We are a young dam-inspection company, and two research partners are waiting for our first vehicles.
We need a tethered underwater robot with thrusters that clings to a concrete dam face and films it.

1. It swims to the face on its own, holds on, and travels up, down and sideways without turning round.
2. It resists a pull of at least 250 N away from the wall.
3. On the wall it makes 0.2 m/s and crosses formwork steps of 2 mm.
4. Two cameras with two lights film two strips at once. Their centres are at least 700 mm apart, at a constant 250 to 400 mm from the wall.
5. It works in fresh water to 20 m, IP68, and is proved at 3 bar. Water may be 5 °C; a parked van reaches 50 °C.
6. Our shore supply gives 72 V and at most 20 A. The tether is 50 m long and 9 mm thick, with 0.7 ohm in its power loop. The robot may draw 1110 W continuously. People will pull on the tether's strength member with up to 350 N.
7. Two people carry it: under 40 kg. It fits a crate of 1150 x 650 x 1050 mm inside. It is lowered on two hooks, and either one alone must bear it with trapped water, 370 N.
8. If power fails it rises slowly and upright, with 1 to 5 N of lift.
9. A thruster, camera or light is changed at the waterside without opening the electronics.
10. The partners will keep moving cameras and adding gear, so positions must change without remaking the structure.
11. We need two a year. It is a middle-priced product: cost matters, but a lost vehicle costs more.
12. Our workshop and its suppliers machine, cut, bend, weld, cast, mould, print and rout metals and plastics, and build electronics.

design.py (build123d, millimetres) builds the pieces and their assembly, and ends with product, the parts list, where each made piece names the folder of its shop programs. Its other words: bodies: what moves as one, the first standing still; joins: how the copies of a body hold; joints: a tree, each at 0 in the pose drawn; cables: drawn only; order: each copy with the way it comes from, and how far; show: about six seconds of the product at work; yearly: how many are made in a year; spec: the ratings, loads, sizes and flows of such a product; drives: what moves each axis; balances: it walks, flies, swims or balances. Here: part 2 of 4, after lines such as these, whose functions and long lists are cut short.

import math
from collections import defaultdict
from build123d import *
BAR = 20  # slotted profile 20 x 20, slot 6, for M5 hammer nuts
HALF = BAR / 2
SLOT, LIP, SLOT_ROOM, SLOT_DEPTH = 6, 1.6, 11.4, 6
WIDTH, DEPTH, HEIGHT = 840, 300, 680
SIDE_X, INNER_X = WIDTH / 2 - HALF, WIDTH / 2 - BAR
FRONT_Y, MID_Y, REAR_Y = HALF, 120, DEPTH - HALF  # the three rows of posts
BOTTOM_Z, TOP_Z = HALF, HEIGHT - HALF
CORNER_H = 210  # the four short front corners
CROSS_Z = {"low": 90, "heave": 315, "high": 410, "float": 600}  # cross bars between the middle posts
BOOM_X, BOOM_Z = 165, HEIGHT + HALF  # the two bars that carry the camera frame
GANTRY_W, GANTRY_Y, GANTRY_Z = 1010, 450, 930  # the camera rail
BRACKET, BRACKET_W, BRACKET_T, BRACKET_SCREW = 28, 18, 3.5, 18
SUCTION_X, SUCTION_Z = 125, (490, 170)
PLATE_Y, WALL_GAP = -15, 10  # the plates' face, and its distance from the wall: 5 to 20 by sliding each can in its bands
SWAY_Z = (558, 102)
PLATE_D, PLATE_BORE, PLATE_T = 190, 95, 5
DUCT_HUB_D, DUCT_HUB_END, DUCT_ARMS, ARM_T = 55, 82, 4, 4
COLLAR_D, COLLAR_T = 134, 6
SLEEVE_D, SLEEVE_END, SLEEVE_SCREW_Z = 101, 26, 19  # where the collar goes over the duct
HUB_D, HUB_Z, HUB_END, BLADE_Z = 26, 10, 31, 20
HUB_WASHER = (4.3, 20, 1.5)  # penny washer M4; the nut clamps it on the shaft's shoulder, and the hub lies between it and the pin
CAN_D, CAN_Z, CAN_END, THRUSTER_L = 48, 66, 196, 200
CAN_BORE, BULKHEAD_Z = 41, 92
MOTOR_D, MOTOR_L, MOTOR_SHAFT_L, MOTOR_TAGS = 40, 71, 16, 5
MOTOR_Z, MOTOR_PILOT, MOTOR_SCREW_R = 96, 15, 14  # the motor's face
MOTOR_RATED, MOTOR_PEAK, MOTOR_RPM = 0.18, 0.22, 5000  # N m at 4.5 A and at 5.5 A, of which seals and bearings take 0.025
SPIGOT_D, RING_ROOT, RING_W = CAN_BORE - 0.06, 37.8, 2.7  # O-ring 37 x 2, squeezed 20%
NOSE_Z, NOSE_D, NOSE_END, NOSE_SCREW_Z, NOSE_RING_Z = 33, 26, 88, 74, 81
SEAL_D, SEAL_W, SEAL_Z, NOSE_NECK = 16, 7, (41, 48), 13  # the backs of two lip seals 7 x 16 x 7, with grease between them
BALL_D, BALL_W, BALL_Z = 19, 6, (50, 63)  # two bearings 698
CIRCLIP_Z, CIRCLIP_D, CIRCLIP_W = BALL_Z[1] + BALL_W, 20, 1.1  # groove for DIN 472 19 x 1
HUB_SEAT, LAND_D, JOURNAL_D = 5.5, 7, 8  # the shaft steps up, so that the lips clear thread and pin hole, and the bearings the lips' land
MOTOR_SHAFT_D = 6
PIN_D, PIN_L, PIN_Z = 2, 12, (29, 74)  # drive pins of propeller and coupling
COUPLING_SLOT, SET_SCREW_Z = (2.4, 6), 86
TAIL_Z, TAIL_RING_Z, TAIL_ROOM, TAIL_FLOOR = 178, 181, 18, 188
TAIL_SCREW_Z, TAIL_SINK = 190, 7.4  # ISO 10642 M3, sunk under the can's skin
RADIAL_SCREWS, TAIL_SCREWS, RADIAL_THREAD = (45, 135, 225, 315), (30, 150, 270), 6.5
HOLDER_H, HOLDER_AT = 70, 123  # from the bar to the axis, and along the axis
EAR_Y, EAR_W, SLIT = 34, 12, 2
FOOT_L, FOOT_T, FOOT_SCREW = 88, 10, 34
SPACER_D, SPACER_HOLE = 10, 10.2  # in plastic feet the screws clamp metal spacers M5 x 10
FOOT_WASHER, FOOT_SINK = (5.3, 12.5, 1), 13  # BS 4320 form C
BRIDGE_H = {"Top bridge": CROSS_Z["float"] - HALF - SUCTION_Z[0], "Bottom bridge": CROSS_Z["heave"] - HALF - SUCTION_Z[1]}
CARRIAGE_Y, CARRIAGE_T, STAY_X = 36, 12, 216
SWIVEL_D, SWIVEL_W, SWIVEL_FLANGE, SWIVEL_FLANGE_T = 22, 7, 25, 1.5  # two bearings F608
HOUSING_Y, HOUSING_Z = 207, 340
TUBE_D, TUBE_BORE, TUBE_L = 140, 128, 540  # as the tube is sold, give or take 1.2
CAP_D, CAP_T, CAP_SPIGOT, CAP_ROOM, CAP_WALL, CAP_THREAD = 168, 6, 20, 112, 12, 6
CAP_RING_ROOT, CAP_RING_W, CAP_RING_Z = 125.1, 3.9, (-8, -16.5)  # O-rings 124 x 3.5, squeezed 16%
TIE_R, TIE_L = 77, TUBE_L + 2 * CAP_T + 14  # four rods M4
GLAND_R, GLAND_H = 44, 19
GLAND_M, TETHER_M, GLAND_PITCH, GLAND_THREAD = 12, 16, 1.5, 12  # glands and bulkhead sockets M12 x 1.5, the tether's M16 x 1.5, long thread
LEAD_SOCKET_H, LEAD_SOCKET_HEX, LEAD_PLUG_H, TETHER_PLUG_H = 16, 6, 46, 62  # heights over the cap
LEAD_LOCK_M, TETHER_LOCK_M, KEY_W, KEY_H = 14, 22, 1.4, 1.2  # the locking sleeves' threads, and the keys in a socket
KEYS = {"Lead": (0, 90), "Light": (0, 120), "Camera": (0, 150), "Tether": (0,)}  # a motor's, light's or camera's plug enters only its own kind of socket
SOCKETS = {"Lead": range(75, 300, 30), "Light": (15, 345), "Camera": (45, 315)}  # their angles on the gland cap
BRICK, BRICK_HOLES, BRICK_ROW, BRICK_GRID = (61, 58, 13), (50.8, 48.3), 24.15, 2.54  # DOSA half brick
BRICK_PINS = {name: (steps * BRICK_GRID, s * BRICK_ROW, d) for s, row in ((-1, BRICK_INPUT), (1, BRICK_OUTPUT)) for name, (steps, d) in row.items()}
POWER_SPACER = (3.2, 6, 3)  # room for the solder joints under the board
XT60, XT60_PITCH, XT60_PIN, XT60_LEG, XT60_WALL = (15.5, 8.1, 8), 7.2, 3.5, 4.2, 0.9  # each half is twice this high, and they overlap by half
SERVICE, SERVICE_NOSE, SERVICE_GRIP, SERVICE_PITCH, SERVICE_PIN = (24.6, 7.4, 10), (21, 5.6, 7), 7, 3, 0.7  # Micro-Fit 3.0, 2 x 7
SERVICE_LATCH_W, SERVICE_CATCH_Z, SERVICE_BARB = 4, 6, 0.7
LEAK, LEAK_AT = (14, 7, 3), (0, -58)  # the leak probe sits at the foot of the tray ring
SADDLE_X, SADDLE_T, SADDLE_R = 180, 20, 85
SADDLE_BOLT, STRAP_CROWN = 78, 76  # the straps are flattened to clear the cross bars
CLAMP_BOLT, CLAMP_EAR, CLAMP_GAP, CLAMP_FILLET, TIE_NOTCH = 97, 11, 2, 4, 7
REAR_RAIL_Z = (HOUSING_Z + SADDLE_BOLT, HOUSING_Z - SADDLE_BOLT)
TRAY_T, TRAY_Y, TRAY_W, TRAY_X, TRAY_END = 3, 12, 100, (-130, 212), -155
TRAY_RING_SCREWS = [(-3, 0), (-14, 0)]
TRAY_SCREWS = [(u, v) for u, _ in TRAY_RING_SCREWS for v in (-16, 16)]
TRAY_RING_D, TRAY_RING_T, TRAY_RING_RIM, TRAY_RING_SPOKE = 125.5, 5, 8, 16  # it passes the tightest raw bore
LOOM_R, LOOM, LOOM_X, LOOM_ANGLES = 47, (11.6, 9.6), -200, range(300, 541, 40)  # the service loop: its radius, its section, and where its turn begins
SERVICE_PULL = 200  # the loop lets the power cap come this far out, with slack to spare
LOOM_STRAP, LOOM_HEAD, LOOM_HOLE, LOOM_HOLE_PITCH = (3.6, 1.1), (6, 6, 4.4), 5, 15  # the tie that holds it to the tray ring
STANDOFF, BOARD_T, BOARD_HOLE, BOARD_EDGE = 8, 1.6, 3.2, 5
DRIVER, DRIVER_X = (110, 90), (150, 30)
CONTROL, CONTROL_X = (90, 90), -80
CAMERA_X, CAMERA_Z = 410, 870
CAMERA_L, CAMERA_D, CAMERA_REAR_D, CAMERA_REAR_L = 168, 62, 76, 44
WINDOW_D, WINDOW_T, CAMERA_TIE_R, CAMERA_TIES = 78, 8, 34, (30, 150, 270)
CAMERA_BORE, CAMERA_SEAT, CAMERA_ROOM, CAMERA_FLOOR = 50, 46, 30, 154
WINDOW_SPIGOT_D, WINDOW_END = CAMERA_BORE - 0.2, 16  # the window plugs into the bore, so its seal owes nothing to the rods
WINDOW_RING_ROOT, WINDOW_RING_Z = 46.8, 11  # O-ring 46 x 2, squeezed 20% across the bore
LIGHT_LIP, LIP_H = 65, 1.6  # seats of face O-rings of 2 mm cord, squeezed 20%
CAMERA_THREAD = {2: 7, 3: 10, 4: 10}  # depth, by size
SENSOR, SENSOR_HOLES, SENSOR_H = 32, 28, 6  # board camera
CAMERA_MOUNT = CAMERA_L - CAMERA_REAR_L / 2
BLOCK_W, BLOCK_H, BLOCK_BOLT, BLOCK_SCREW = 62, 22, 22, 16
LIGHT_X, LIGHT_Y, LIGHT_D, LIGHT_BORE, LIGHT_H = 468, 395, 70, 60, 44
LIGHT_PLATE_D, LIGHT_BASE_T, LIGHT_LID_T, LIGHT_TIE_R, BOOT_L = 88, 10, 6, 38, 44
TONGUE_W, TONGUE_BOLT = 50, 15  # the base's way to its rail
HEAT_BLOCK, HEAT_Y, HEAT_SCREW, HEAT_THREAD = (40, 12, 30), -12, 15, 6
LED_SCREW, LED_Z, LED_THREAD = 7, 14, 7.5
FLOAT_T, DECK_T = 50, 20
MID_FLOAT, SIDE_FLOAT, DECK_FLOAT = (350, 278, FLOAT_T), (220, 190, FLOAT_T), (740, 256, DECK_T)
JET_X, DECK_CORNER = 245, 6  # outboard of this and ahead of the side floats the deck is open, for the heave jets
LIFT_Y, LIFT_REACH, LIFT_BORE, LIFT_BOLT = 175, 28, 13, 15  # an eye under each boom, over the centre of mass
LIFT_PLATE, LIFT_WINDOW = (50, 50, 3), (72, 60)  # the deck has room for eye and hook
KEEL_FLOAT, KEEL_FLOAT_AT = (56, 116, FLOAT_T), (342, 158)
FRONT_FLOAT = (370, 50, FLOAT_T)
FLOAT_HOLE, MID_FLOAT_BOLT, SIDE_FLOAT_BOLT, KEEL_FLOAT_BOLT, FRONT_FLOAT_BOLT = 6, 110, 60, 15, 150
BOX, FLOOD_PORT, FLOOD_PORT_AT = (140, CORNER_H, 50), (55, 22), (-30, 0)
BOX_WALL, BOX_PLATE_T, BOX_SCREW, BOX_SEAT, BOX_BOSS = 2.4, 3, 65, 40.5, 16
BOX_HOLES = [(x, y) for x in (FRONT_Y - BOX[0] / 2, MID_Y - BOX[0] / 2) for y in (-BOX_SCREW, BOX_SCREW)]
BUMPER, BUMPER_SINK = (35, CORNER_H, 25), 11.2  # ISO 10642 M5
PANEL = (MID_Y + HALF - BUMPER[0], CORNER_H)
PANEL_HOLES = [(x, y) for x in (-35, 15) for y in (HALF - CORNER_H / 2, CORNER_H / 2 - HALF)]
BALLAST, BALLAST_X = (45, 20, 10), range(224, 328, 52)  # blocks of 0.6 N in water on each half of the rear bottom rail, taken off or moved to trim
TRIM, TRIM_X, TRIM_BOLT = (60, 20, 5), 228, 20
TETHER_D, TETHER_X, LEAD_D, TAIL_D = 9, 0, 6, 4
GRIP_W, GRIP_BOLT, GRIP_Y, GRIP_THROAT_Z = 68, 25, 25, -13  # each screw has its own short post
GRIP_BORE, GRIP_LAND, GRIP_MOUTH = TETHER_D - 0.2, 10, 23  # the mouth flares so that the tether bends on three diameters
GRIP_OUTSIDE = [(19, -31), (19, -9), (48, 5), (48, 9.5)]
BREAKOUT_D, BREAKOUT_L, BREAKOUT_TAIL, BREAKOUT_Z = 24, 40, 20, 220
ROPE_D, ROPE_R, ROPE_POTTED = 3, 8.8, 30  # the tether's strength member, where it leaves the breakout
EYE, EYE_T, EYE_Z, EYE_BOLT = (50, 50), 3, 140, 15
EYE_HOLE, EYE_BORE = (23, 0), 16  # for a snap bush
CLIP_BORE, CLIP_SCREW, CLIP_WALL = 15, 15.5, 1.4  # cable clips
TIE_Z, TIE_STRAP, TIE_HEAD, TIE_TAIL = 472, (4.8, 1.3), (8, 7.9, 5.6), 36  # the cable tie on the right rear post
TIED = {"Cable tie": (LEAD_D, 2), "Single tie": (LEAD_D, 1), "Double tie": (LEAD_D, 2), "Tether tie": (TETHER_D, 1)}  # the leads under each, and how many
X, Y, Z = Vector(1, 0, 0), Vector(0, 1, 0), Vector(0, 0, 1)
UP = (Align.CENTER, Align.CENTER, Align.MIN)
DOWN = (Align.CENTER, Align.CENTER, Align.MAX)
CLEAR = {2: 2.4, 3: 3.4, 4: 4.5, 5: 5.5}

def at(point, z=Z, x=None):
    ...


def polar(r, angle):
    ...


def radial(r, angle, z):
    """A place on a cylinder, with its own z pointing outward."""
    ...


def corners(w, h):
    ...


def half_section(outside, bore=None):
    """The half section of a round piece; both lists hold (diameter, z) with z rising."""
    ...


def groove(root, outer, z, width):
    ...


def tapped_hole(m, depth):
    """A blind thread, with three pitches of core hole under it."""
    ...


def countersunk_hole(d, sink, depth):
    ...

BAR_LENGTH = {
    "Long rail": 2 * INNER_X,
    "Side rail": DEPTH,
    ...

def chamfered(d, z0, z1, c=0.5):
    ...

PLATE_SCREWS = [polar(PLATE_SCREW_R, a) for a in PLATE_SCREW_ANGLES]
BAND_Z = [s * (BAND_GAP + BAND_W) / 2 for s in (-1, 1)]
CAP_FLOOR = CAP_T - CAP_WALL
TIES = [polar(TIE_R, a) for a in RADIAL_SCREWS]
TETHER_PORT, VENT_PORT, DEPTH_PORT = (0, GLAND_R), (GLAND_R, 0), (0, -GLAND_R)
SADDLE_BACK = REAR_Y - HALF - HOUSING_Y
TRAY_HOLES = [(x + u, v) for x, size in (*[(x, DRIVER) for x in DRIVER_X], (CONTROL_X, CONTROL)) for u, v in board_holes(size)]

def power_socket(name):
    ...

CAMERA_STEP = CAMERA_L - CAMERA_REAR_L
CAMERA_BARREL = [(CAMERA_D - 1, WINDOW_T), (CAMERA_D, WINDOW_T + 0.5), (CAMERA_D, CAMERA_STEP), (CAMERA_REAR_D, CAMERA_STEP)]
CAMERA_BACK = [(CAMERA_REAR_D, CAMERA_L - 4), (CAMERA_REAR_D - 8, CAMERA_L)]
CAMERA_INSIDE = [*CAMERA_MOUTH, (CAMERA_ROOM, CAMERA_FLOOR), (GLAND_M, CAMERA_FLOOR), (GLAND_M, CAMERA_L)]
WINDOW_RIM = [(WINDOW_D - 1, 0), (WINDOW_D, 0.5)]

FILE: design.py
WINDOW_SPIGOT = [(WINDOW_D, WINDOW_T), (WINDOW_SPIGOT_D, WINDOW_T), (WINDOW_SPIGOT_D, WINDOW_END - 0.5), (WINDOW_SPIGOT_D - 1, WINDOW_END)]


def make_camera_body():
    with BuildPart() as body:
        revolve(half_section(CAMERA_BARREL + CAMERA_BACK, CAMERA_INSIDE), Axis.Z)
        with Locations(*[at((*polar(CAMERA_TIE_R, a), CAMERA_STEP), -Z) for a in CAMERA_TIES]):
            add(tapped_hole(3, CAMERA_THREAD[3]), mode=Mode.SUBTRACT)
        with Locations(*[at((*p, CAMERA_SEAT), -Z) for p in corners(SENSOR_HOLES, SENSOR_HOLES)]):
            add(tapped_hole(2, CAMERA_THREAD[2]), mode=Mode.SUBTRACT)
        with Locations(*[radial(CAMERA_REAR_D / 2, 90, CAMERA_MOUNT + s * BLOCK_SCREW) for s in (-1, 1)]):
            add(tapped_hole(4, CAMERA_THREAD[4]), mode=Mode.SUBTRACT)
    return body.part


def make_camera_window():
    with BuildPart() as window:
        revolve(half_section(WINDOW_RIM + WINDOW_SPIGOT), Axis.Z)
        add(groove(WINDOW_RING_ROOT, CAMERA_D, WINDOW_RING_Z, RING_W), mode=Mode.SUBTRACT)
        with Locations(*[polar(CAMERA_TIE_R, a) for a in CAMERA_TIES]):
            Hole(CLEAR[3] / 2)
    return window.part


BLOCK_TOP = GANTRY_Z - HALF - CAMERA_Z


def make_camera_block():
    with BuildPart() as block:
        with BuildSketch():
            with Locations((0, BLOCK_TOP)):
                Rectangle(BLOCK_W, BLOCK_H, align=(Align.CENTER, Align.MAX))
            Circle(CAMERA_REAR_D / 2, mode=Mode.SUBTRACT)
        extrude(amount=CAMERA_REAR_L / 2, both=True)
        with Locations(*[at((0, BLOCK_TOP, s * BLOCK_SCREW), Y) for s in (-1, 1)]):
            Hole(CLEAR[4] / 2)
        with Locations(*[at((s * BLOCK_BOLT, BLOCK_TOP - FOOT_T, 0), -Y) for s in (-1, 1)]):
            Hole(SPACER_HOLE / 2)
            Cylinder(FOOT_SINK / 2, BLOCK_TOP, align=UP, mode=Mode.SUBTRACT)
    return block.part


LIGHT_TIES = [polar(LIGHT_TIE_R, a) for a in RADIAL_SCREWS]
TONGUE = GANTRY_Y - LIGHT_Y


def make_light_base():
    with BuildPart() as base:
        with BuildSketch() as outline:
            Circle(LIGHT_PLATE_D / 2)
            Rectangle(TONGUE_W, TONGUE + HALF, align=(Align.CENTER, Align.MIN))
            fillet([v for v in outline.vertices() if v.Y > 1], 5)
        extrude(amount=-LIGHT_BASE_T)
        Hole(GLAND_M / 2)
        with Locations(*LIGHT_TIES):
            Hole(2)  # M4
        with Locations(*[(s * TONGUE_BOLT, TONGUE) for s in (-1, 1)]):
            Hole(CLEAR[5] / 2)
        with Locations(*[(s * HEAT_SCREW, HEAT_Y) for s in (-1, 1)]):
            add(tapped_hole(3, HEAT_THREAD), mode=Mode.SUBTRACT)
    return base.part


LIGHT_END = [(LIGHT_D, LIGHT_H - LIP_H), (LIGHT_LIP, LIGHT_H - LIP_H), (LIGHT_LIP, LIGHT_H)]
LIGHT_WALL = [(d, LIGHT_H - z) for d, z in reversed(LIGHT_END)] + LIGHT_END


def make_light_tube():
    with BuildPart() as tube:
        revolve(half_section(LIGHT_WALL, [(LIGHT_BORE, 0), (LIGHT_BORE, LIGHT_H)]), Axis.Z)
    return tube.part


def make_light_lid():
    with BuildPart() as lid:
        with BuildSketch():
            Circle(LIGHT_PLATE_D / 2)
            with Locations(*LIGHT_TIES):
                Circle(CLEAR[4] / 2, mode=Mode.SUBTRACT)
        extrude(amount=LIGHT_LID_T)
    return lid.part


def make_heat_block():
    with BuildPart() as block:
        Box(*HEAT_BLOCK, align=UP)
        with Locations(*[(s * HEAT_SCREW, 0) for s in (-1, 1)]):
            Hole(CLEAR[3] / 2)
        with Locations(*[at((s * LED_SCREW, -HEAT_BLOCK[1] / 2, LED_Z), -Y) for s in (-1, 1)]):
            add(tapped_hole(3, LED_THREAD), mode=Mode.SUBTRACT)
    return block.part


# ================================================================ floats, boxes, trim
FLOATS = {  # size, and its two bolts
    "Middle float": (MID_FLOAT, [(s * MID_FLOAT_BOLT, MID_Y - MID_FLOAT[1] / 2) for s in (-1, 1)]),
    "Side float": (SIDE_FLOAT, [(s * SIDE_FLOAT_BOLT, MID_Y - DEPTH + SIDE_FLOAT[1] / 2) for s in (-1, 1)]),
    "Keel float": (KEEL_FLOAT, [(s * KEEL_FLOAT_BOLT, MID_Y - KEEL_FLOAT_AT[1]) for s in (-1, 1)]),
    "Front float": (FRONT_FLOAT, [(s * FRONT_FLOAT_BOLT, FRONT_Y - FRONT_FLOAT[1] / 2) for s in (-1, 1)]),
}


DECK_BOLTS = [s * x for s in (-1, 1) for x in (MID_FLOAT_BOLT, *[INNER_X - SIDE_FLOAT[0] / 2 + t * SIDE_FLOAT_BOLT for t in (-1, 1)])]


def float_block(name):
    size, bolts = FLOATS[name]
    with BuildPart() as block:
        Box(*size, align=UP)
        with Locations(*bolts):
            Hole(FLOAT_HOLE / 2)
    return block.part


def make_middle_float():
    return float_block("Middle float")


def make_side_float():
    return float_block("Side float")


def make_keel_float():
    return float_block("Keel float")


def make_front_float():
    return float_block("Front float")


def make_deck_float():
    """x and y are the frame's."""
    (w, d, t), (window, _) = DECK_FLOAT, LIFT_WINDOW
    with BuildPart() as deck:
        with BuildSketch() as outline:
            with Locations((0, DEPTH / 2)):
                Rectangle(w, d)
            with Locations(*[(s * (JET_X + w / 2), DEPTH - SIDE_FLOAT[1]) for s in (-1, 1)]):
                Rectangle(w, d, align=(Align.CENTER, Align.MAX), mode=Mode.SUBTRACT)
            with Locations(*[(s * (BOOM_X + HALF + 2 - window / 2), LIFT_Y) for s in (-1, 1)]):
                Rectangle(*LIFT_WINDOW, mode=Mode.SUBTRACT)
            fillet(outline.vertices(), DECK_CORNER)
        extrude(amount=t)
        with Locations(*[(x, MID_Y) for x in DECK_BOLTS]):
            Hole(FLOAT_HOLE / 2)
    return deck.part


def make_lifting_eye():
    """It lies under a boom, which runs along y; the eye is inboard, at +x."""
    w, d, t = LIFT_PLATE
    with BuildPart() as eye:
        with BuildSketch() as outline:
            Polygon((-HALF, -d / 2), (HALF, -d / 2), (w - HALF, -LIFT_BORE), (w - HALF, LIFT_BORE), (HALF, d / 2), (-HALF, d / 2), align=None)
            fillet(outline.vertices(), DECK_CORNER)
            with Locations((0, -LIFT_BOLT), (0, LIFT_BOLT)):
                Circle(CLEAR[5] / 2, mode=Mode.SUBTRACT)
            with Locations((LIFT_REACH, 0)):
                Circle(LIFT_BORE / 2, mode=Mode.SUBTRACT)
        extrude(amount=t)
    return eye.part


def make_corner_box():
    """A free-flooding guard; the frame's side is z = 0."""
    w, h, t = BOX
    with BuildPart() as box:
        with BuildSketch(Plane.XY.offset(BOX_PLATE_T)):
            RectangleRounded(w, h, 3)
        extrude(amount=t - BOX_PLATE_T)
        with BuildSketch(Plane.XY.offset(BOX_PLATE_T)):
            Rectangle(w - 2 * BOX_WALL, h - 2 * BOX_WALL)
            with Locations(*BOX_HOLES):
                Circle(BOX_BOSS / 2, mode=Mode.SUBTRACT)
        extrude(amount=t - BOX_PLATE_T - BOX_WALL, mode=Mode.SUBTRACT)
        with Locations(*[(*p, t) for p in BOX_HOLES]):
            CounterBoreHole(CLEAR[5] / 2, 5, t - BOX_SEAT)
        with Locations(*[(0, s * h / 2, BOX_PLATE_T) for s in (-1, 1)]):
            Box(12, 4 * BOX_WALL, 4, align=UP, mode=Mode.SUBTRACT)  # vent and drain
    return box.part


def make_box_plate():
    with BuildPart() as plate:
        with BuildSketch():
            RectangleRounded(*BOX[:2], 3)
            with Locations(*BOX_HOLES):
                Circle(CLEAR[5] / 2, mode=Mode.SUBTRACT)
            with Locations(FLOOD_PORT_AT):
                SlotOverall(*FLOOD_PORT, rotation=90, mode=Mode.SUBTRACT)
        extrude(amount=BOX_PLATE_T)
    return plate.part


def make_side_panel():
    with BuildPart() as panel:
        with BuildSketch():
            RectangleRounded(*PANEL, 3)
            with Locations(*PANEL_HOLES):
                Circle(CLEAR[5] / 2, mode=Mode.SUBTRACT)
        extrude(amount=BOX_PLATE_T)
    return panel.part


BUMPER_HOLES = [(FRONT_Y - BUMPER[0] / 2, s * BOX_SCREW) for s in (-1, 1)]


def make_bumper():
    with BuildPart() as bumper:
        Box(*BUMPER, align=UP)
        with Locations(*[(*p, BUMPER[2]) for p in BUMPER_HOLES]):
            add(countersunk_hole(CLEAR[5], BUMPER_SINK, BUMPER[2] + 1), mode=Mode.SUBTRACT)
    return bumper.part


def make_ballast():
    with BuildPart() as ballast:
        Box(*BALLAST, align=UP)
        Hole(CLEAR[5] / 2)
    return ballast.part


def make_trim_weight():
    with BuildPart() as weight:
        with BuildSketch():
            RectangleRounded(*TRIM[:2], 3)
            with Locations((TRIM_BOLT, 0)):
                Circle(CLEAR[5] / 2, mode=Mode.SUBTRACT)
        extrude(amount=TRIM[2])
    return weight.part


def grip_half(depth):
    """Half a bell mouth on +y, in a pad of this depth; the tether runs along z. Shut on each other, the halves pinch the jacket
    only enough to hold its slack: a pull slips through them to the strength member."""
    reach = GRIP_BORE / 2 + GRIP_MOUTH
    with BuildPart() as half:
        revolve(half_section(GRIP_OUTSIDE), Axis.Z, 180)
        Box(GRIP_W, depth, 2 * GRIP_OUTSIDE[-1][1], align=(Align.CENTER, Align.MIN, Align.CENTER))
        with BuildSketch(Plane.XZ):
            Rectangle(reach, 4 * GRIP_MOUTH, align=(Align.MIN, Align.CENTER))
            with Locations((reach, GRIP_THROAT_Z - GRIP_LAND / 2)):
                SlotCenterToCenter(GRIP_LAND, 2 * GRIP_MOUTH, rotation=90, mode=Mode.SUBTRACT)
        revolve(axis=Axis.Z, mode=Mode.SUBTRACT)
        with Locations(*[at((s * GRIP_BOLT, depth, 0), Y) for s in (-1, 1)]):
            Cylinder(FOOT_SINK / 2, GRIP_Y, align=UP, mode=Mode.SUBTRACT)
            CounterSinkHole(SPACER_HOLE / 2, SPACER_HOLE / 2 + 0.3, counter_sink_angle=90)
    return half.part


def make_tether_grip():
    return grip_half(GRIP_Y)


def make_tether_jaw():
    return grip_half(FOOT_T)


def make_tether_eye():
    with BuildPart() as eye:
        with BuildSketch() as outline:
            Polygon((-HALF, -EYE[1] / 2), (HALF, -EYE[1] / 2), (EYE[0] - HALF, -12), (EYE[0] - HALF, 12), (HALF, EYE[1] / 2), (-HALF, EYE[1] / 2), align=None)
            fillet(outline.vertices(), 5)
            with Locations((0, -EYE_BOLT), (0, EYE_BOLT)):
                Circle(CLEAR[5] / 2, mode=Mode.SUBTRACT)
            with Locations(EYE_HOLE):
                Circle(EYE_BORE / 2, mode=Mode.SUBTRACT)
        extrude(amount=EYE_T)
    return eye.part


# ================================================================ bought parts
SOCKET_HEAD = {2: (3.8, 1.5), 3: (5.5, 2.5), 4: (7, 3), 5: (8.5, 4), 8: (13, 6)}  # head, key
HEXAGON = {3: (5.5, 2.4), 4: (7, 3.2), 5: (8, 2.5)}  # across flats, height; M5 is the thin nut
LOCK_NUT_H = {3: 4, 4: 5}  # with the nylon ring


def hexagon(flats):
    with BuildSketch() as sketch:
        RegularPolygon(flats / 2, 6, major_radius=False)
    return sketch.sketch


def socket_screw(section, key, depth):
    with BuildPart() as screw:
        revolve(half_section(section), Axis.Z)
        extrude(Pos(0, 0, section[-1][1]) * hexagon(key), amount=-depth, mode=Mode.SUBTRACT)
    return screw.part


def shank(m, length):
    return [(0.76 * m, -length), (m, 0.12 * m - length)]


def make_cap_screw(m, length):
    head, key = SOCKET_HEAD[m]
    return socket_screw([*shank(m, length), (m, 0), (head, 0), (head, m)], key, 0.55 * m)


def make_countersunk_screw(m, length):
    return socket_screw([*shank(m, length), (m, -0.62 * m), (2.24 * m, 0)], 0.6 * m, 0.4 * m)


def make_set_screw():
    return socket_screw([*shank(3, 4), (3, 0)], 1.5, 1.5)


def make_shoulder_screw(d, length, m, thread, head, height):
    return socket_screw([*shank(m, thread), (m, 0), (d - 0.03, 0), (d - 0.03, length), (head, length), (head, length + height)], m - 2, 3)


def make_vent_plug():
    return socket_screw([*shank(10, 8), (10, 0), (14, 0), (14, 3)], 5, 5)


def make_tapping_screw():
    with BuildPart() as screw:
        revolve(half_section([(0.6, -9.5), (2.9, -7.2), (2.9, 0), (5.5, 0), (5.5, 1.4), (3.6, 2.4)]), Axis.Z)
        with Locations(Pos(0, 0, 2.4), Pos(0, 0, 2.4) * Rot(0, 0, 90)):
            Box(3, 0.6, 1.2, align=DOWN, mode=Mode.SUBTRACT)
    return screw.part


def make_nut(m):
    with BuildPart() as nut:
        extrude(hexagon(HEXAGON[m][0]), amount=HEXAGON[m][1])
        Hole(m / 2)
    return nut.part


def make_lock_nut(m):
    flats, height = HEXAGON[m]
    with BuildPart() as nut:
        revolve(half_section([(0.94 * flats, height), (0.94 * flats, LOCK_NUT_H[m] - 0.5), (0.8 * flats, LOCK_NUT_H[m])]), Axis.Z)
        extrude(hexagon(flats), amount=height)
        Hole(m / 2)
    return nut.part


def make_standoff():
    with BuildPart() as standoff:
        Cylinder(0.59 * HEXAGON[3][0], STANDOFF, align=UP)
        chamfer(standoff.edges().filter_by(GeomType.CIRCLE), 0.08 * HEXAGON[3][0])
        with BuildSketch():
            RegularPolygon(HEXAGON[3][0] / 2, 6, major_radius=False, rotation=30)
        extrude(amount=STANDOFF, mode=Mode.INTERSECT)
        with Locations((0, 0, 0), (0, 0, STANDOFF / 2)):
            Cylinder(1.5, STANDOFF / 2, align=UP, mode=Mode.SUBTRACT)
    return standoff.part


def make_washer(bore, outside, thickness):
    return groove(bore, outside, 0, thickness)


def make_spacer(length):
    with BuildPart() as spacer:
        revolve(half_section(chamfered(SPACER_D, 0, length, 0.2), [(5.3, 0), (5.3, length)]), Axis.Z)
    return spacer.part


def race(land, width, play=0):
    """The balls are one with the outer ring."""
    rim, track = land + 10 * play, land - 1.2 + play
    return [(rim, 0), (rim, 2), (track, 2), (track, width - 2), (rim, width - 2), (rim, width)]


def make_inner_ring(bore, land, width):
    with BuildPart() as ring:
        revolve(half_section(race(land, width), [(bore, 0), (bore, width)]), Axis.Z)
    return ring.part


def make_outer_ring(outside, land, width, flange=None):
    skin = chamfered(outside, 0, width, 0.3)
    if flange:
        skin[:2] = [(flange, 0), (flange, SWIVEL_FLANGE_T), (outside, SWIVEL_FLANGE_T)]
    with BuildPart() as ring:
        revolve(half_section(skin, race(land, width, 0.06)), Axis.Z)
        if flange:
            with Locations((0, 0, 0), (0, 0, width)):
                Cylinder(outside / 2 - 1.5, 1, mode=Mode.SUBTRACT)  # its seals lie below the faces
    return ring.part


def make_rod(d, z0, z1):
    with BuildPart() as rod:
        revolve(half_section(chamfered(d, z0, z1, d / 10)), Axis.Z)
    return rod.part


def make_spring_pin():
    with BuildPart() as pin:
        revolve(half_section(chamfered(PIN_D + 0.04, 0, PIN_L, 0.25), [(1.2, 0), (1.2, PIN_L)]), Axis.Z)
        Box(0.3, PIN_D, PIN_L, align=(Align.CENTER, Align.MIN, Align.MIN), mode=Mode.SUBTRACT)
    return pin.part


def make_o_ring(bore, cord):
    with BuildPart() as ring:
        Torus((bore + cord) / 2, cord / 2)
    return ring.part


def make_bracket():
    with BuildPart() as bracket:
        with BuildSketch(Plane.XZ):
            Circle(BRACKET)
            Rectangle(BRACKET, BRACKET, align=Align.MIN, mode=Mode.INTERSECT)
        extrude(amount=BRACKET_W / 2, both=True)
        with Locations((BRACKET_T, 0, BRACKET_T)):
            Box(BRACKET, BRACKET_W - 4, BRACKET, align=(Align.MIN, Align.CENTER, Align.MIN), mode=Mode.SUBTRACT)
        with Locations((BRACKET_SCREW, 0, 0)):
            Hole(CLEAR[5] / 2)
        with BuildSketch(Plane.YZ):
            SlotCenterPoint((0, (HALF + BRACKET_SCREW) / 2), (0, HALF), CLEAR[5])
        extrude(amount=BRACKET_T, mode=Mode.SUBTRACT)
    return bracket.part


def make_hammer_nut():
    """Its leaf spring, which keeps it in place in an upright slot, is not drawn."""
    with BuildPart() as nut:
        with BuildSketch(Plane.YZ):
            Polygon((-5, 0), (-5, -2.1), (-4, -3.1), (4, -3.1), (5, -2.1), (5, 0), align=None)
        extrude(amount=2.9, both=True)
        with BuildSketch() as plan:
            Rectangle(5.8, 10)
            fillet([v for v in plan.vertices() if v.X * v.Y > 0], 2.7)  # two round corners let it turn one way
        extrude(amount=-3.1, mode=Mode.INTERSECT)
        with BuildSketch() as neck:
            Rectangle(5.8, 5.8)
            fillet([v for v in neck.vertices() if v.X * v.Y > 0], 2.7)
        extrude(amount=1.3)
        Hole(2.5)
    return nut.part


def make_motor():
    bore = MOTOR_SHAFT_D + 0.05
    with BuildPart() as motor:
        revolve(half_section([(MOTOR_PILOT - 0.03, -2), (MOTOR_PILOT - 0.03, 0), (MOTOR_D, 0), (MOTOR_D, MOTOR_L - 1), (MOTOR_D - 2, MOTOR_L)],
                             [(bore, -2), (bore, 10), (33, 10), (33, MOTOR_L - 12), (bore, MOTOR_L - 12), (bore, MOTOR_L - 3), (0, MOTOR_L - 3), (0, MOTOR_L)]), Axis.Z)
        with Locations(*[polar(MOTOR_SCREW_R, a) for a in TAIL_SCREWS]):
            Cylinder(1.5, 6, align=UP, mode=Mode.SUBTRACT)
        with Locations((-4, 0, MOTOR_L), (4, 0, MOTOR_L)):
            Box(0.8, 2.8, MOTOR_TAGS, align=UP)
    return motor.part


def make_armature():
    d = MOTOR_SHAFT_D - 0.02
    with BuildPart() as armature:
        revolve(half_section([(d - 1, -MOTOR_SHAFT_L), (d, 0.5 - MOTOR_SHAFT_L), (d, 10.1), (10, 10.1), (10, 12), (32, 12), (32, MOTOR_L - 22), (14, MOTOR_L - 22), (14, MOTOR_L - 12.1), (d, MOTOR_L - 12.1), (d, MOTOR_L - 4)]), Axis.Z)
        with Locations((0, MOTOR_SHAFT_D / 2 + 0.5, -MOTOR_SHAFT_L)):
            Box(MOTOR_SHAFT_D, 2, 12, align=UP, mode=Mode.SUBTRACT)  # flat for the set screw
    return armature.part


def make_circlip():
    with BuildPart() as ring:
        with BuildSketch():
            Circle(CIRCLIP_D / 2)
            with Locations((0, -0.4)):
                Circle(CIRCLIP_D / 2 - 1.8, mode=Mode.SUBTRACT)
            with Locations((-4.2, -7), (4.2, -7)):
                Circle(1.9)
                Circle(0.9, mode=Mode.SUBTRACT)
            Circle(CIRCLIP_D / 2, mode=Mode.INTERSECT)
            Rectangle(5, CIRCLIP_D, align=(Align.CENTER, Align.MAX), mode=Mode.SUBTRACT)
        extrude(amount=1)
    return ring.part


def make_lip_seal():
    with BuildPart() as seal:
        with BuildSketch(Plane.XZ):
            Polygon((7.6, 0), (SEAL_D / 2, 0.7), (SEAL_D / 2, 6.3), (7.6, SEAL_W), (6.8, SEAL_W), (6.7, 2), (5.5, 2), (5.8, 5.6), (5.5, 6.6), (5, 6.6), (LAND_D / 2, 5), (4.7, 2), (4.8, 0), align=None)
        revolve(axis=Axis.Z)
    return seal.part


def make_gland(thread, flats, height, cable):
    with BuildPart() as gland:
        revolve(half_section([*shank(thread, GLAND_THREAD), (thread, 0), (flats - 2.4, 0), (flats - 2.4, 5.6), (flats - 0.6, 5.6), (flats - 0.6, 15), (cable + 3, height)]), Axis.Z)
        extrude(hexagon(flats), amount=4.6)
        extrude(Pos(0, 0, 5.6) * hexagon(flats), amount=6.6)
        Hole(cable / 2)
    return gland.part


def bulkhead_socket(m, lock_m, keys):
    """Its contacts are moulded into a solid core, which blocks the water even with the plug off."""
    bore, depth = lock_m - 4, LEAD_SOCKET_H - LEAD_SOCKET_HEX
    with BuildPart() as socket:
        revolve(half_section([*shank(m, GLAND_THREAD), (m, 0), (lock_m, 0), (lock_m, LEAD_SOCKET_H - 0.5), (lock_m - 1, LEAD_SOCKET_H)],
                             [(0, -GLAND_THREAD), (0, LEAD_SOCKET_HEX), (bore, LEAD_SOCKET_HEX), (bore, LEAD_SOCKET_H - 0.5), (bore + 1, LEAD_SOCKET_H)]), Axis.Z)
        extrude(hexagon(lock_m + 2), amount=LEAD_SOCKET_HEX)
        with Locations(*[radial(bore / 2, a, LEAD_SOCKET_HEX + depth / 2 - 1) for a in keys]):
            Box(depth, KEY_W, 2 * KEY_H)
    return socket.part


def moulded_plug(lock_m, cable_d, height, keys):
    """Plug and locking sleeve are one piece."""
    mouth, sleeve, nose = LEAD_SOCKET_HEX + 1, LEAD_SOCKET_H + 7, lock_m - 4.1
    outside = [*chamfered(lock_m + 3.5, mouth, sleeve), (lock_m - 2, sleeve), (lock_m - 2, height - 10), (cable_d + 2, height)]
    inside = [(lock_m, mouth), (lock_m, LEAD_SOCKET_H), (nose, LEAD_SOCKET_H), (nose, mouth), (0, mouth), (0, height)]
    with BuildPart() as lead_plug:
        revolve(half_section(outside, inside), Axis.Z)
        with Locations(*[radial(nose / 2, a, (mouth + LEAD_SOCKET_H) / 2) for a in keys]):
            Box(LEAD_SOCKET_H - mouth, KEY_W + 0.2, 2 * KEY_H + 0.1, mode=Mode.SUBTRACT)
    return lead_plug.part


def make_lead_socket(kind):
    return bulkhead_socket(GLAND_M, LEAD_LOCK_M, KEYS[kind])


def make_lead_plug(kind):
    return moulded_plug(LEAD_LOCK_M, LEAD_D, LEAD_PLUG_H, KEYS[kind])


def make_tether_socket():
    return bulkhead_socket(TETHER_M, TETHER_LOCK_M, KEYS["Tether"])


def make_tether_plug():
    return moulded_plug(TETHER_LOCK_M, TETHER_D, TETHER_PLUG_H, KEYS["Tether"])

def make_tether_breakout():
    """Moulded onto the jacket, with a bend relief at each end; the strength member is potted in it, and leaves at z = 0."""
    with BuildPart() as breakout:
        revolve(half_section([(TETHER_D + 2, -BREAKOUT_TAIL), (TETHER_D + 4, 0), *chamfered(BREAKOUT_D, 0, BREAKOUT_L, 1),
                              (TETHER_D + 6, BREAKOUT_L), (TETHER_D + 2, BREAKOUT_L + BREAKOUT_TAIL)]), Axis.Z)
        Hole(TETHER_D / 2)
        with Locations((ROPE_R, 0)):
            Cylinder(ROPE_D / 2, ROPE_POTTED, align=UP, mode=Mode.SUBTRACT)
    return breakout.part


def make_light_gland():
    with BuildPart() as gland:
        revolve(half_section([*shank(12, LIGHT_BASE_T), (12, 0), (16, 0), (16, 5), (18, 5), (18, BOOT_L - 3), (12, BOOT_L)]), Axis.Z)
        extrude(hexagon(17), amount=5)
        Hole(3.25)
    return gland.part


def make_depth_sensor():
    with BuildPart() as sensor:
        revolve(half_section([(8, -16), (8, -10), (10, -9), (10, 0), (15, 0), (15, 8), (13, 9)]), Axis.Z)
        extrude(hexagon(16), amount=6)
        with Locations((0, 0, 9)):
            Cylinder(2, 3, align=DOWN, mode=Mode.SUBTRACT)
    return sensor.part


def make_leak_probe():
    with BuildPart() as probe:
        Box(*LEAK, align=UP)
    return probe.part


def make_converter():
    """Its baseplate lies on z = 0."""
    with BuildPart() as brick:
        Box(*BRICK, align=UP)
        with Locations(*corners(*BRICK_HOLES)):
            Hole(CLEAR[3] / 2)
        for x, y, d in BRICK_PINS.values():
            with Locations((x, y, BRICK[2])):
                Cylinder(d / 2, POWER_SPACER[2] + 2 * BOARD_T, align=UP)
    return brick.part


def make_camera_module():
    with BuildPart() as module:
        with Locations(*corners(SENSOR_HOLES, SENSOR_HOLES)):
            Cylinder(2, SENSOR_H, align=UP)
        with Locations((0, 0, SENSOR_H)):
            Box(SENSOR + 1, SENSOR + 1, 1.6, align=DOWN)
            Box(17, 17, 7, align=UP)
            Cylinder(7, 21, align=UP)
        with Locations((0, 0, SENSOR_H - 1.6)):
            Box(10, 5, 4, align=DOWN)  # its socket
        with Locations(*corners(SENSOR_HOLES, SENSOR_HOLES)):
            Hole(1.1)
    return module.part


def make_led_module():
    with BuildPart() as module:
        with Locations((0, 5)):
            Box(HEAT_BLOCK[0], 20, 2, align=UP)
        with Locations((-LED_SCREW, 0), (LED_SCREW, 0)):
            Hole(CLEAR[3] / 2)
        with Locations((-8, 9, 2), (8, 9, 2)):
            Cone(4.5, 6, 5, align=UP)
    return module.part


def xt60_outline(inset=0):
    """The two cut corners at the minus pole, -x, are its key."""
    with BuildSketch() as outline:
        Rectangle(XT60[0] - 2 * inset, XT60[1] - 2 * inset)
        chamfer(outline.vertices().group_by(Axis.X)[0], 2.5 - 0.6 * inset)
    return outline.sketch


def make_driver_socket():
    """It stands on the board, z = 0."""
    h = XT60[2]
    with BuildPart() as socket:
        extrude(xt60_outline(), amount=h)
        extrude(xt60_outline(XT60_WALL), amount=2 * h - 0.3)
        chamfer(socket.edges().group_by(Axis.Z)[-1], 0.4)
        with GridLocations(XT60_PITCH, 0, 2, 1):
            Cylinder(XT60_LEG / 2, 2 * BOARD_T, align=DOWN)
            with Locations((0, 0, h)):
                Cylinder(XT60_PIN / 2, h, align=UP, mode=Mode.SUBTRACT)
    return socket.part


def make_driver_plug():
    """As it sits on its socket; the slit pins spring against their sleeves."""
    h = XT60[2]
    with BuildPart() as driver_plug:
        extrude(Pos(0, 0, h) * xt60_outline(), amount=2 * h)
        extrude(Pos(0, 0, h) * xt60_outline(XT60_WALL - 0.05), amount=h, mode=Mode.SUBTRACT)
        with GridLocations(XT60_PITCH, 0, 2, 1):
            add(make_rod(XT60_PIN + 0.04, h + 1, 2 * h + 1))
    return driver_plug.part


def make_service_socket():
    """It stands on the board, z = 0, with the latch's ramp at -y."""
    side = -SERVICE[1] / 2
    with BuildPart() as socket:
        Box(*SERVICE, align=UP)
        with Locations((0, 0, SERVICE[2])):
            Box(*[size + 0.2 for size in SERVICE_NOSE], align=DOWN, mode=Mode.SUBTRACT)
        with BuildSketch(Plane.YZ):
            Polygon((side, SERVICE_CATCH_Z), (side, SERVICE[2] - 1), (side - SERVICE_BARB, SERVICE_CATCH_Z), align=None)
        extrude(amount=SERVICE_LATCH_W / 2, both=True)
        with GridLocations(SERVICE_PITCH, SERVICE_PITCH, 7, 2):
            Cylinder(SERVICE_PIN / 2, 2 * BOARD_T, align=DOWN)
    return socket.part


def make_service_plug():
    """As it sits on its socket."""
    side, top, catch = -SERVICE[1] / 2, SERVICE[2] + SERVICE_GRIP, SERVICE_CATCH_Z - 0.1
    arm = side - SERVICE_BARB - 0.1
    with BuildPart() as service_plug:
        with Locations((0, 0, SERVICE[2])):
            Box(*SERVICE_NOSE, align=DOWN)
            chamfer(service_plug.edges().group_by(Axis.Z)[0], 0.4)
            Box(SERVICE_NOSE[0] + 1, SERVICE[1], SERVICE_GRIP, align=UP)
        with BuildSketch(Plane.YZ):
            Polygon((side, top), (arm - 1, top), (arm - 1, catch - 2), (arm, catch - 2), (side - 0.1, catch), (arm, catch), (arm, top - 1.5), (side, top - 1.5), align=None)
        extrude(amount=SERVICE_LATCH_W / 2, both=True)
    return service_plug.part


def make_snap_bush():
    shell = [(15.4, -8.7), (16.9, -EYE_T - 0.2), (15.9, -EYE_T - 0.2), (15.9, 0), (18.3, 0), (18.3, 1.6)]
    with BuildPart() as bush:
        revolve(half_section(shell, [(14, -8.7), (14, -1), (12.7, 0), (12.7, 0.8), (14.3, 1.6)]), Axis.Z)
        with Locations(Rot(0, 0, 45), Rot(0, 0, -45)):
            Box(20, 1.5, 9, align=DOWN, mode=Mode.SUBTRACT)
    return bush.part


def make_p_clip(bore):
    with BuildPart() as clip:
        with BuildSketch(Plane.XZ):
            Rectangle(CLIP_SCREW + 6, 3, align=Align.MIN)
            with Locations((0, bore / 2 + CLIP_WALL)):
                Circle(bore / 2 + CLIP_WALL)
                Circle(bore / 2, mode=Mode.SUBTRACT)
        extrude(amount=6, both=True)
        with Locations((CLIP_SCREW, 0)):
            Hole(2.65)
    return clip.part


def make_cable_tie(piece, tail=0):
    """Round a bar on the z axis, and the leads on its +y face."""
    (width, t), (length, across, height), (d, count) = TIE_STRAP, TIE_HEAD, TIED[piece]
    crest = (count - 1) * (d + 0.2) / 2 + d / 4
    with BuildSketch() as bundle:
        Polygon((-HALF, -HALF), (HALF, -HALF), (HALF, HALF), (crest, HALF + d + 0.1), (-crest, HALF + d + 0.1), (-HALF, HALF), align=None)
    with BuildPart() as tie:
        with BuildSketch():
            add(bundle.sketch)
            offset(amount=t)
            add(bundle.sketch, mode=Mode.SUBTRACT)
            with Locations((-HALF, -HALF)):
                Rectangle(height + tail, t, align=Align.MAX)
        extrude(amount=width / 2, both=True)
        with Locations((-HALF - height / 2, -HALF - t / 2)):
            Box(height, length, across)
    return tie.part


def make_loom_tie():
    """Through the tray ring, which stands on z = 0, and round the loom under it."""
    width, t = LOOM_STRAP
    with BuildPart() as tie:
        with BuildSketch(Plane.XZ):
            with Locations((0, (TRAY_RING_T - LOOM[1]) / 2)):
                RectangleRounded(LOOM[0] + 2 * t, LOOM[1] + TRAY_RING_T + 2 * t, t)
                Rectangle(LOOM[0], LOOM[1] + TRAY_RING_T, mode=Mode.SUBTRACT)
        extrude(amount=width / 2, both=True)
        with Locations((0, 0, TRAY_RING_T)):
            Box(*LOOM_HEAD, align=UP)
    return tie.part


# ================================================================ where everything sits, in the order of assembly
PLACES, BODIES = defaultdict(list), defaultdict(list, frame=[])
ORDER, JOINS, JOINTS, DRIVES, CABLES = [], [], [], [], []
CROSS_BARS, POSTS = {}, {}  # the copies that leads are tied to: by height, and by x and y


def numbers(vector):
    return [round(v, 3) for v in vector]


def spot(place, point):
    return (place * Pos(*point)).position


def way(place, direction):
    return spot(place, direction) - place.position


def copy(piece, place, body="frame"):
    PLACES[piece].append(place)
    name = f"{piece}-{len(PLACES[piece])}"
    BODIES[body].append(name)
    return name


def put(steps, names, source=None, travel=30, **how):
    steps.append({"put": names, **({"from": numbers(source), "travel": travel} if source else {}), **how})


def fit(steps, piece, place, source=Z, travel=30, body="frame", **how):
    """One copy, which comes from its own direction source."""
    name = copy(piece, place, body)
    put(steps, [name], source and way(place, source), travel, **how)
    return name


def fit_row(steps, piece, places, travel=15):
    """Several copies that all come down their own z axes, side by side."""
    names = [copy(piece, place) for place in places]
    put(steps, names, way(places[0], Z), travel)
    return names


def group(name, steps):
    ORDER.append({"group": name, "steps": steps})
    return ["@" + name]


def hinge(name, on, moves, place):
    JOINTS.append({"name": name, "type": "hinge", "on": on, "moves": moves, "at": numbers(place.position), "axis": numbers(way(place, Z))})


def bar(piece, start, along, source=None, travel=40):
    name = copy(piece, at(start, along, Z if abs(along.Z) < 0.5 else X))
    put(ORDER, [name], source, travel)
    return name


def slot_nuts(points, out, along, steps=ORDER):
    """Hammer nuts under these points of a bar's face; each drops in and takes a quarter turn."""
    for point in points:
        fit(steps, "Hammer nut", at(point - out * LIP, out, along), travel=8, turn={"at": numbers(point), "axis": numbers(out), "angle": 90})


def bolts(length, points, out, grip, steps=ORDER):
    return fit_row(steps, f"Screw M5x{length}", [at(point + out * grip, out) for point in points], max(length + 2, 26))


def foot_bolts(points, out, depth=0):
    """Through a plastic foot, at the floor of holes of this depth: each screw clamps a spacer, and its washer keeps the foot."""
    fit_row(ORDER, "Foot spacer", [at(point, out) for point in points], FOOT_T + depth + 2)
    fit_row(ORDER, "Foot washer", [at(point + out * FOOT_T, out) for point in points], depth + 5)
    bolts(16, points, out, FOOT_T + FOOT_WASHER[2])


def footed(piece, place, points, out, along, travel=30, depth=0):
    slot_nuts(points, out, along)
    put(ORDER, [copy(piece, place)], out, travel)
    foot_bolts(points, out, depth)


def pinch(steps, length, places, grip):
    """M4 screws with lock nuts, and a washer on both plastic faces; each place lies in the middle of the grip."""
    heads, nuts = ([place * at((0, 0, s * grip / 2), Z * s, X) for place in places] for s in (1, -1))
    for piece, seats in ((f"Screw M4x{length}", heads), ("Lock nut M4", nuts)):
        fit_row(steps, "Washer M4", seats, 8)
        fit_row(steps, piece, [seat * Pos(0, 0, 0.8) for seat in seats], length + 4 if seats is heads else 12)


def bracket(point, a, b, across=False):
    """A corner bracket with its legs along a and b; across: the second leg lies across its bar."""
    point = Vector(point)
    first, second = point + a * BRACKET_SCREW, point + b * (HALF if across else BRACKET_SCREW)
    slot_nuts([first], b, a)
    slot_nuts([second], a, a.cross(b) if across else b)
    fit(ORDER, "Bracket", at(point, b, a), X + Z, 8)
    for seat, out in ((second, a), (first, b)):
        fit(ORDER, "Screw M5x8", at(seat + out * BRACKET_T, out), travel=32)


def bolted(piece, place, points, out, along, length, grip, source=None, travel=30):
    slot_nuts(points, out, along)
    name = copy(piece, place)
    put(ORDER, [name], source or out, travel)
    bolts(length, points, out, grip)
    return name


def lay_frame():
    bar("Long rail", (-INNER_X, FRONT_Y, BOTTOM_Z), X)
    for s in (-1, 1):
        bar("Side rail", (s * SIDE_X, 0, BOTTOM_Z), Y, X * s)
    bar("Long rail", (-INNER_X, REAR_Y, BOTTOM_Z), X, Y)
    for s in (-1, 1):
        x = s * SIDE_X
        bracket((s * INNER_X, REAR_Y - HALF, BOTTOM_Z), -X * s, -Y)
        POSTS[x, REAR_Y] = bar("Post", (x, REAR_Y, BAR), Z, Z)
        bracket((x, REAR_Y - HALF, BAR), -Y, Z)
        POSTS[x, MID_Y] = bar("Post", (x, MID_Y, BAR), Z, Z)
        bracket((x, MID_Y + HALF, BAR), Y, Z)
        bar("Corner post", (x, FRONT_Y, BAR), Z, Z)
        bracket((x, BAR, BAR), Y, Z)
        bracket((s * INNER_X, FRONT_Y, BAR), -X * s, Z)
        bar("Side rail", (x, 0, TOP_Z), Y, Z)
        for y, b in ((REAR_Y - HALF, -Y), (MID_Y + HALF, Y), (MID_Y - HALF, -Y)):
            bracket((x, y, HEIGHT - BAR), b, -Z)
        bar("Corner post", (x, FRONT_Y, HEIGHT - CORNER_H), Z, -Y)
        bracket((x, BAR, HEIGHT - BAR), Y, -Z)
        for z, b in ((CORNER_H - HALF, -Z), (CROSS_Z["float"], -Z), (HEIGHT - CORNER_H + HALF, Z)):
            bar("Corner rail", (x, BAR, z), Y, X * s)
            bracket(Vector(x, BAR, z) + b * HALF, Y, b)
            bracket(Vector(x, MID_Y - HALF, z) + b * HALF, -Y, b)
    for z, b in zip(REAR_RAIL_Z, (Z, -Z)):
        cross_bar(REAR_Y, z, b, Y)
    bar("Long rail", (-INNER_X, REAR_Y, TOP_Z), X, Z)
    for s in (-1, 1):
        bracket((s * INNER_X, REAR_Y - HALF, TOP_Z), -X * s, -Y)
    for z in (BAR, REAR_RAIL_Z[0] + HALF):
        bar("Rear post", (0, REAR_Y, z), Z, Y)
        bracket((HALF, REAR_Y, z), X, Z)
        bracket((HALF, REAR_Y, z + BAR_LENGTH["Rear post"]), X, -Z)
    for s in (1, -1):  # the right post first, since its brackets stand between the two
        x = TETHER_X + s * GRIP_BOLT
        bar("Grip post", (x, REAR_Y, REAR_RAIL_Z[1] + HALF), Z, Y)
        bracket((x - HALF, REAR_Y, REAR_RAIL_Z[1] + HALF), -X, Z)
        bracket((x - HALF, REAR_Y, REAR_RAIL_Z[0] - HALF), -X, -Z)


def cross_bar(y, z, b, source=-Y):
    CROSS_BARS[z] = bar("Long rail", (-INNER_X, y, z), X, source, y + 40)
    for s in (-1, 1):
        bracket(Vector(s * INNER_X, y, z) + b * HALF, -X * s, b)


THRUSTERS, AHEAD = {}, {}  # where each sits, and the way it turns to draw water in at its mouth


def thruster(name, seat, out, axis, hand, travel, holder_at=HOLDER_AT, plated=None):
    """A thruster in its holder, whose foot stands on a bar's face at seat; axis points to its tail. plated names a suction thruster's bridge."""
    holder = at(Vector(seat) + out * HOLDER_H, axis, out.cross(axis))
    place = THRUSTERS[name] = holder * Pos(0, 0, -holder_at)
    rotor, AHEAD[name] = f"{name} rotor", -1 if hand == "Right" else 1
    hinge(name, "frame", rotor, place)

    steps = []
    shaft = fit(steps, "Propeller shaft", place, None, body=rotor)
    for z, source in zip(BALL_Z, (-axis, axis)):
        inner, outer = copy("Bearing inner ring", place * Pos(0, 0, z), rotor), copy("Bearing outer ring", place * Pos(0, 0, z))
        put(steps, [inner, outer], source, 55)
        JOINS.append([inner, shaft, "press"])
    pins = [place * at((-PIN_L / 2, 0, z), X) for z in PIN_Z]
    JOINS.append([fit(steps, "Drive pin", pins[1], body=rotor), shaft, "press"])
    spindle = group(f"{name} spindle", steps)

    steps = []
    nose = fit(steps, "Nose", place, None)
    put(steps, spindle, axis, 95)
    fit(steps, "Circlip", place * Pos(0, 0, CIRCLIP_Z))
    for z in reversed(SEAL_Z):
        JOINS.append([fit(steps, "Lip seal", place * at((0, 0, z), -Z), travel=z + 4), nose, "press"])
    fit(steps, "Can O-ring", place * Pos(0, 0, NOSE_RING_Z + RING_W / 2))
    JOINS.append([fit(steps, "Drive pin", pins[0], body=rotor), shaft, "press"])
    head = group(f"{name} nose", steps)

    steps = []
    motor, armature = copy("Motor", place * Pos(0, 0, MOTOR_Z)), copy("Armature", place * Pos(0, 0, MOTOR_Z), rotor)
    put(steps, [motor, armature])
    fit(steps, "Coupling", place, -Z, body=rotor)
    fit(steps, "Set screw", place * radial(MOTOR_SHAFT_D / 2 + 3.5, 90, SET_SCREW_Z), body=rotor)
    drive = group(f"{name} motor", steps)
    DRIVES.append({"joint": name, "by": [motor, armature], "rated": MOTOR_RATED, "peak": MOTOR_PEAK, "speed": MOTOR_RPM * 6, "brake": False})

    steps = []
    fit(steps, "Tail cap", place, None)
    fit(steps, "Can O-ring", place * Pos(0, 0, TAIL_RING_Z + RING_W / 2), -Z)
    fit(steps, "Gland", place * Pos(0, 0, THRUSTER_L))
    tail = group(f"{name} tail", steps)

    steps = []
    can = fit(steps, "Can", place, None)
    put(steps, drive, axis, 130)
    fit_row(steps, "Screw M3x8", [place * at((*polar(MOTOR_SCREW_R, a), BULKHEAD_Z), -Z) for a in TAIL_SCREWS], 40)
    put(steps, head, -axis, 30)
    put(steps, tail, axis, 30)
    for a in TAIL_SCREWS:
        fit(steps, "Countersunk M3x8", place * radial((CAN_D - TAIL_SINK + 6.72) / 2, a, TAIL_SCREW_Z), travel=12)
    fit(steps, "Duct", place, -Z, 90)
    for a in RADIAL_SCREWS:
        fit(steps, "Screw M3x12", place * radial(DUCT_HUB_D / 2, a, NOSE_SCREW_Z), travel=14)
    fit(steps, f"{hand} propeller", place, -Z, 40, rotor)
    washer = place * at((0, 0, HUB_Z), -Z)
    fit(steps, "Propeller washer", washer, body=rotor)
    fit(steps, "Lock nut M4", washer * Pos(0, 0, HUB_WASHER[2]), body=rotor)
    if plated:
        fit(steps, "Collar", place, -Z, 40)
        for a in TAIL_SCREWS:
            fit(steps, "Tapping screw", place * radial(SLEEVE_D / 2, a, SLEEVE_SCREW_Z), travel=12)
    clamp = copy(plated or "Holder", holder)
    put(steps, [clamp], axis, 140)
    JOINS.append([clamp, can, "clamp"])
    bands = holder * Rot(0, 0, 90 if plated else 0)
    pinch(steps, 20, [bands * at((0, EAR_Y, z), X, Z) for z in BAND_Z], EAR_W)
    unit = group(name, steps)

    along, feet, side = way(holder, X), [Vector(seat)], out
    if plated:  # on the fronts of both cross bars
        feet, side = [Vector(seat) + out * reach - axis * HALF for reach in (-HALF, HOLDER_H + BRIDGE_H[plated] + HALF)], -axis
    points = [point + along * s * FOOT_SCREW for point in feet for s in (-1, 1)]
    slot_nuts(points, side, along)
    put(ORDER, unit, -Y, travel)
    foot_bolts(points, side)
    if plated:  # last, since it covers the lower foot's screws
        fit(ORDER, "Suction plate", place, -Z)
        fit_row(ORDER, "Countersunk M3x16", [place * at((*p, 0), -Z) for p in PLATE_SCREWS], 20)
        for x, y in PLATE_SCREWS:  # sideways, behind the plate
            fit(ORDER, "Lock nut M3", place * Pos(x, y, PLATE_T + COLLAR_T), None, path=[numbers(axis * 8), numbers(along * math.copysign(PLATE_D / 2, x))])


CAP_PLACE = {s: at((s * TUBE_L / 2, HOUSING_Y, HOUSING_Z), X * s, Y * s) for s in (-1, 1)}
TRAY_PLACE = at((0, HOUSING_Y + TRAY_Y, HOUSING_Z), -Y, X)
HOUSING_PLACE = at((0, HOUSING_Y, HOUSING_Z), X, Y)
BRICK_PLACE = CAP_PLACE[-1] * at((0, 0, CAP_FLOOR), -Z, X)
POWER_PLACE = BRICK_PLACE * Pos(0, 0, BRICK[2] + POWER_SPACER[2])


def lay_tube():
    clamps = [HOUSING_PLACE * Pos(0, 0, s * SADDLE_X) for s in (-1, 1)]
    for place in clamps:
        footed("Saddle", place, [spot(place, (SADDLE_BACK, t * SADDLE_BOLT, 0)) for t in (-1, 1)], -Y, X, depth=SADDLE_BACK - FOOT_T)
    put(ORDER, [copy("Housing tube", HOUSING_PLACE)], -Y, DEPTH + 30)
    for place in clamps:
        fit(ORDER, "Strap", place * Rot(0, 0, 180), X, 90)
        pinch(ORDER, 30, [place * at((0, t * CLAMP_BOLT, 0), -X, Z) for t in (-1, 1)], 2 * CLAMP_EAR)


def lay_housing():
    """The tube stays in the frame. With the leads unplugged and the tie rods out, the power cap comes 200 out to the left on its service
    loop, clear of the frame: there its fuses and its three plugs lie open. With these parted, the tray slides out to the right on its cap."""
    axis, right, left = HOUSING_PLACE, CAP_PLACE[1], CAP_PLACE[-1]

    def cap(piece, place):
        steps = []
        fit(steps, piece, place, None)
        for z in CAP_RING_Z:
            fit(steps, "Cap O-ring", place * Pos(0, 0, z + CAP_RING_W / 2), -Z)
        return steps

    steps = cap("Gland cap", right)
    ports = {kind: [right * Pos(*polar(GLAND_R, a), CAP_T) for a in angles] for kind, angles in SOCKETS.items()}
    for kind, places in ports.items():
        fit_row(steps, f"{kind} socket", places)  # the crimps of their tails go through, and then into the boards' plugs
    fit(steps, "Tray", TRAY_PLACE, -X)
    fit_row(steps, "Screw M3x8", [right * at((*p, CAP_FLOOR - TRAY_T), -Z) for p in TRAY_SCREWS], 40)
    ring = axis * Pos(0, 0, TRAY_END - TRAY_RING_T)
    fit(steps, "Tray ring", ring, -Z)
    fit_row(steps, "Screw M3x14", [ring * at((*p, 0), -Z) for p in TRAY_RING_SCREWS])
    fit_row(steps, "Lock nut M3", [ring * Pos(*p, TRAY_RING_T + TRAY_T) for p in TRAY_RING_SCREWS])
    JOINS.append([fit(steps, "Leak probe", ring * Pos(*LEAK_AT, TRAY_RING_T), travel=10), "Tray ring-1", "glue"])
    fit_row(steps, "Standoff", [TRAY_PLACE * Pos(*p) for p in TRAY_HOLES])
    fit_row(steps, "Screw M3x6", [TRAY_PLACE * at((*p, -TRAY_T), -Z) for p in TRAY_HOLES])
    fit_row(steps, "Driver board", [TRAY_PLACE * Pos(x, 0, STANDOFF) for x in DRIVER_X])
    fit(steps, "Control board", TRAY_PLACE * Pos(CONTROL_X, 0, STANDOFF))
    fit_row(steps, "Screw M3x5", [TRAY_PLACE * Pos(*p, STANDOFF + BOARD_T) for p in TRAY_HOLES])
    JOINS.append([fit(steps, "Loom tie", ring * Pos(-LOOM_R, 0), None, in_place="tied"), "Tray ring-1", "tie"])
    put(ORDER, group("electronics", steps), X, WIDTH / 2 - TRAY_END + 40)

    steps = cap("Power cap", left)
    fit(steps, "Tether socket", left * Pos(*TETHER_PORT, CAP_T))
    fit(steps, "Plug seal", left * Pos(*VENT_PORT, CAP_T))
    fit(steps, "Vent plug", left * Pos(*VENT_PORT, CAP_T + 1.5))
    fit(steps, "Depth sensor", left * Pos(*DEPTH_PORT, CAP_T))
    converter = fit(steps, "Converter", BRICK_PLACE)
    fit_row(steps, "Board spacer", [BRICK_PLACE * Pos(*p, BRICK[2]) for p in corners(*BRICK_HOLES)])
    board = fit(steps, "Power board", POWER_PLACE)
    outlets = [(kind, POWER_PLACE * power_socket(name)) for kind, name in (("Driver", "driver 1"), ("Driver", "driver 2"), ("Service", "service"))]
    sockets = [fit(steps, f"{kind} socket", place) for kind, place in outlets]
    JOINS.extend([board, part, "solder"] for part in (converter, *sockets))
    fit_row(steps, "Screw M3x22", [POWER_PLACE * Pos(*p, BOARD_T) for p in corners(*BRICK_HOLES)], 26)
    for (kind, place), socket in zip(outlets, sockets):  # beside the frame, where the loom hangs out of the tube
        JOINS.append([fit(steps, f"{kind} plug", place), socket, "snap" if kind == "Service" else "press"])
    put(ORDER, group("power end", steps), -X, SERVICE_PULL)

    fit_row(ORDER, "Tie rod", [axis * Pos(*p, TIE_L / 2) for p in TIES], TIE_L + 10)
    for place in (left, right):
        fit_row(ORDER, "Washer M4", [place * Pos(*p, CAP_T) for p in TIES])
        fit_row(ORDER, "Lock nut M4", [place * Pos(*p, CAP_T + 0.8) for p in TIES])
    for kind, places in ports.items():
        fit_row(ORDER, f"{kind} plug", places)
    fit(ORDER, "Tether plug", left * Pos(*TETHER_PORT, CAP_T))


def lay_thrusters():
    for name, z, hand in zip(("sway top", "sway bottom"), SWAY_Z, ("Right", "Left")):
        thruster(name, (0, REAR_Y - HALF, z), -Y, X, hand, DEPTH)
    for name, b in (("low", Z), ("heave", -Z), ("high", Z), ("float", -Z)):
        cross_bar(MID_Y, CROSS_Z[name], b)
    place = Pos(0, FRONT_FLOAT[1] / 2, BAR)
    seats = [spot(place, (*p, 0)) for p in FLOATS["Front float"][1]]
    slot_nuts(seats, Z, X)
    fit(ORDER, "Front float", place)
    float_bolts(55, seats, Z, FLOAT_T)
    suction("bottom", SUCTION_Z[1], ("Left", "Right"))
    suction("top", SUCTION_Z[0], ("Right", "Left"))


def suction(row, z, hands):
    for s, side, hand in zip((-1, 1), ("left", "right"), hands):
        thruster(f"suction {row} {side}", (s * SUCTION_X, MID_Y, z - HOLDER_H), Z, Y, hand, 240, MID_Y - PLATE_Y, f"{row.title()} bridge")


def carriage_bar(x, z, inward):
    bar("Carriage bar", (x, CARRIAGE_Y + CARRIAGE_T, z), Y, -Y, 130)
    bracket(Vector(x, MID_Y - HALF, z) + inward * HALF, inward, -Y)


def plug_pin(x, z, rod, plate):
    pin = fit(ORDER, "Plug pin", at((x, CARRIAGE_Y + CARRIAGE_T, z), -Y), travel=15)
    JOINS.extend([pin, piece, "press"] for piece in (rod, plate))
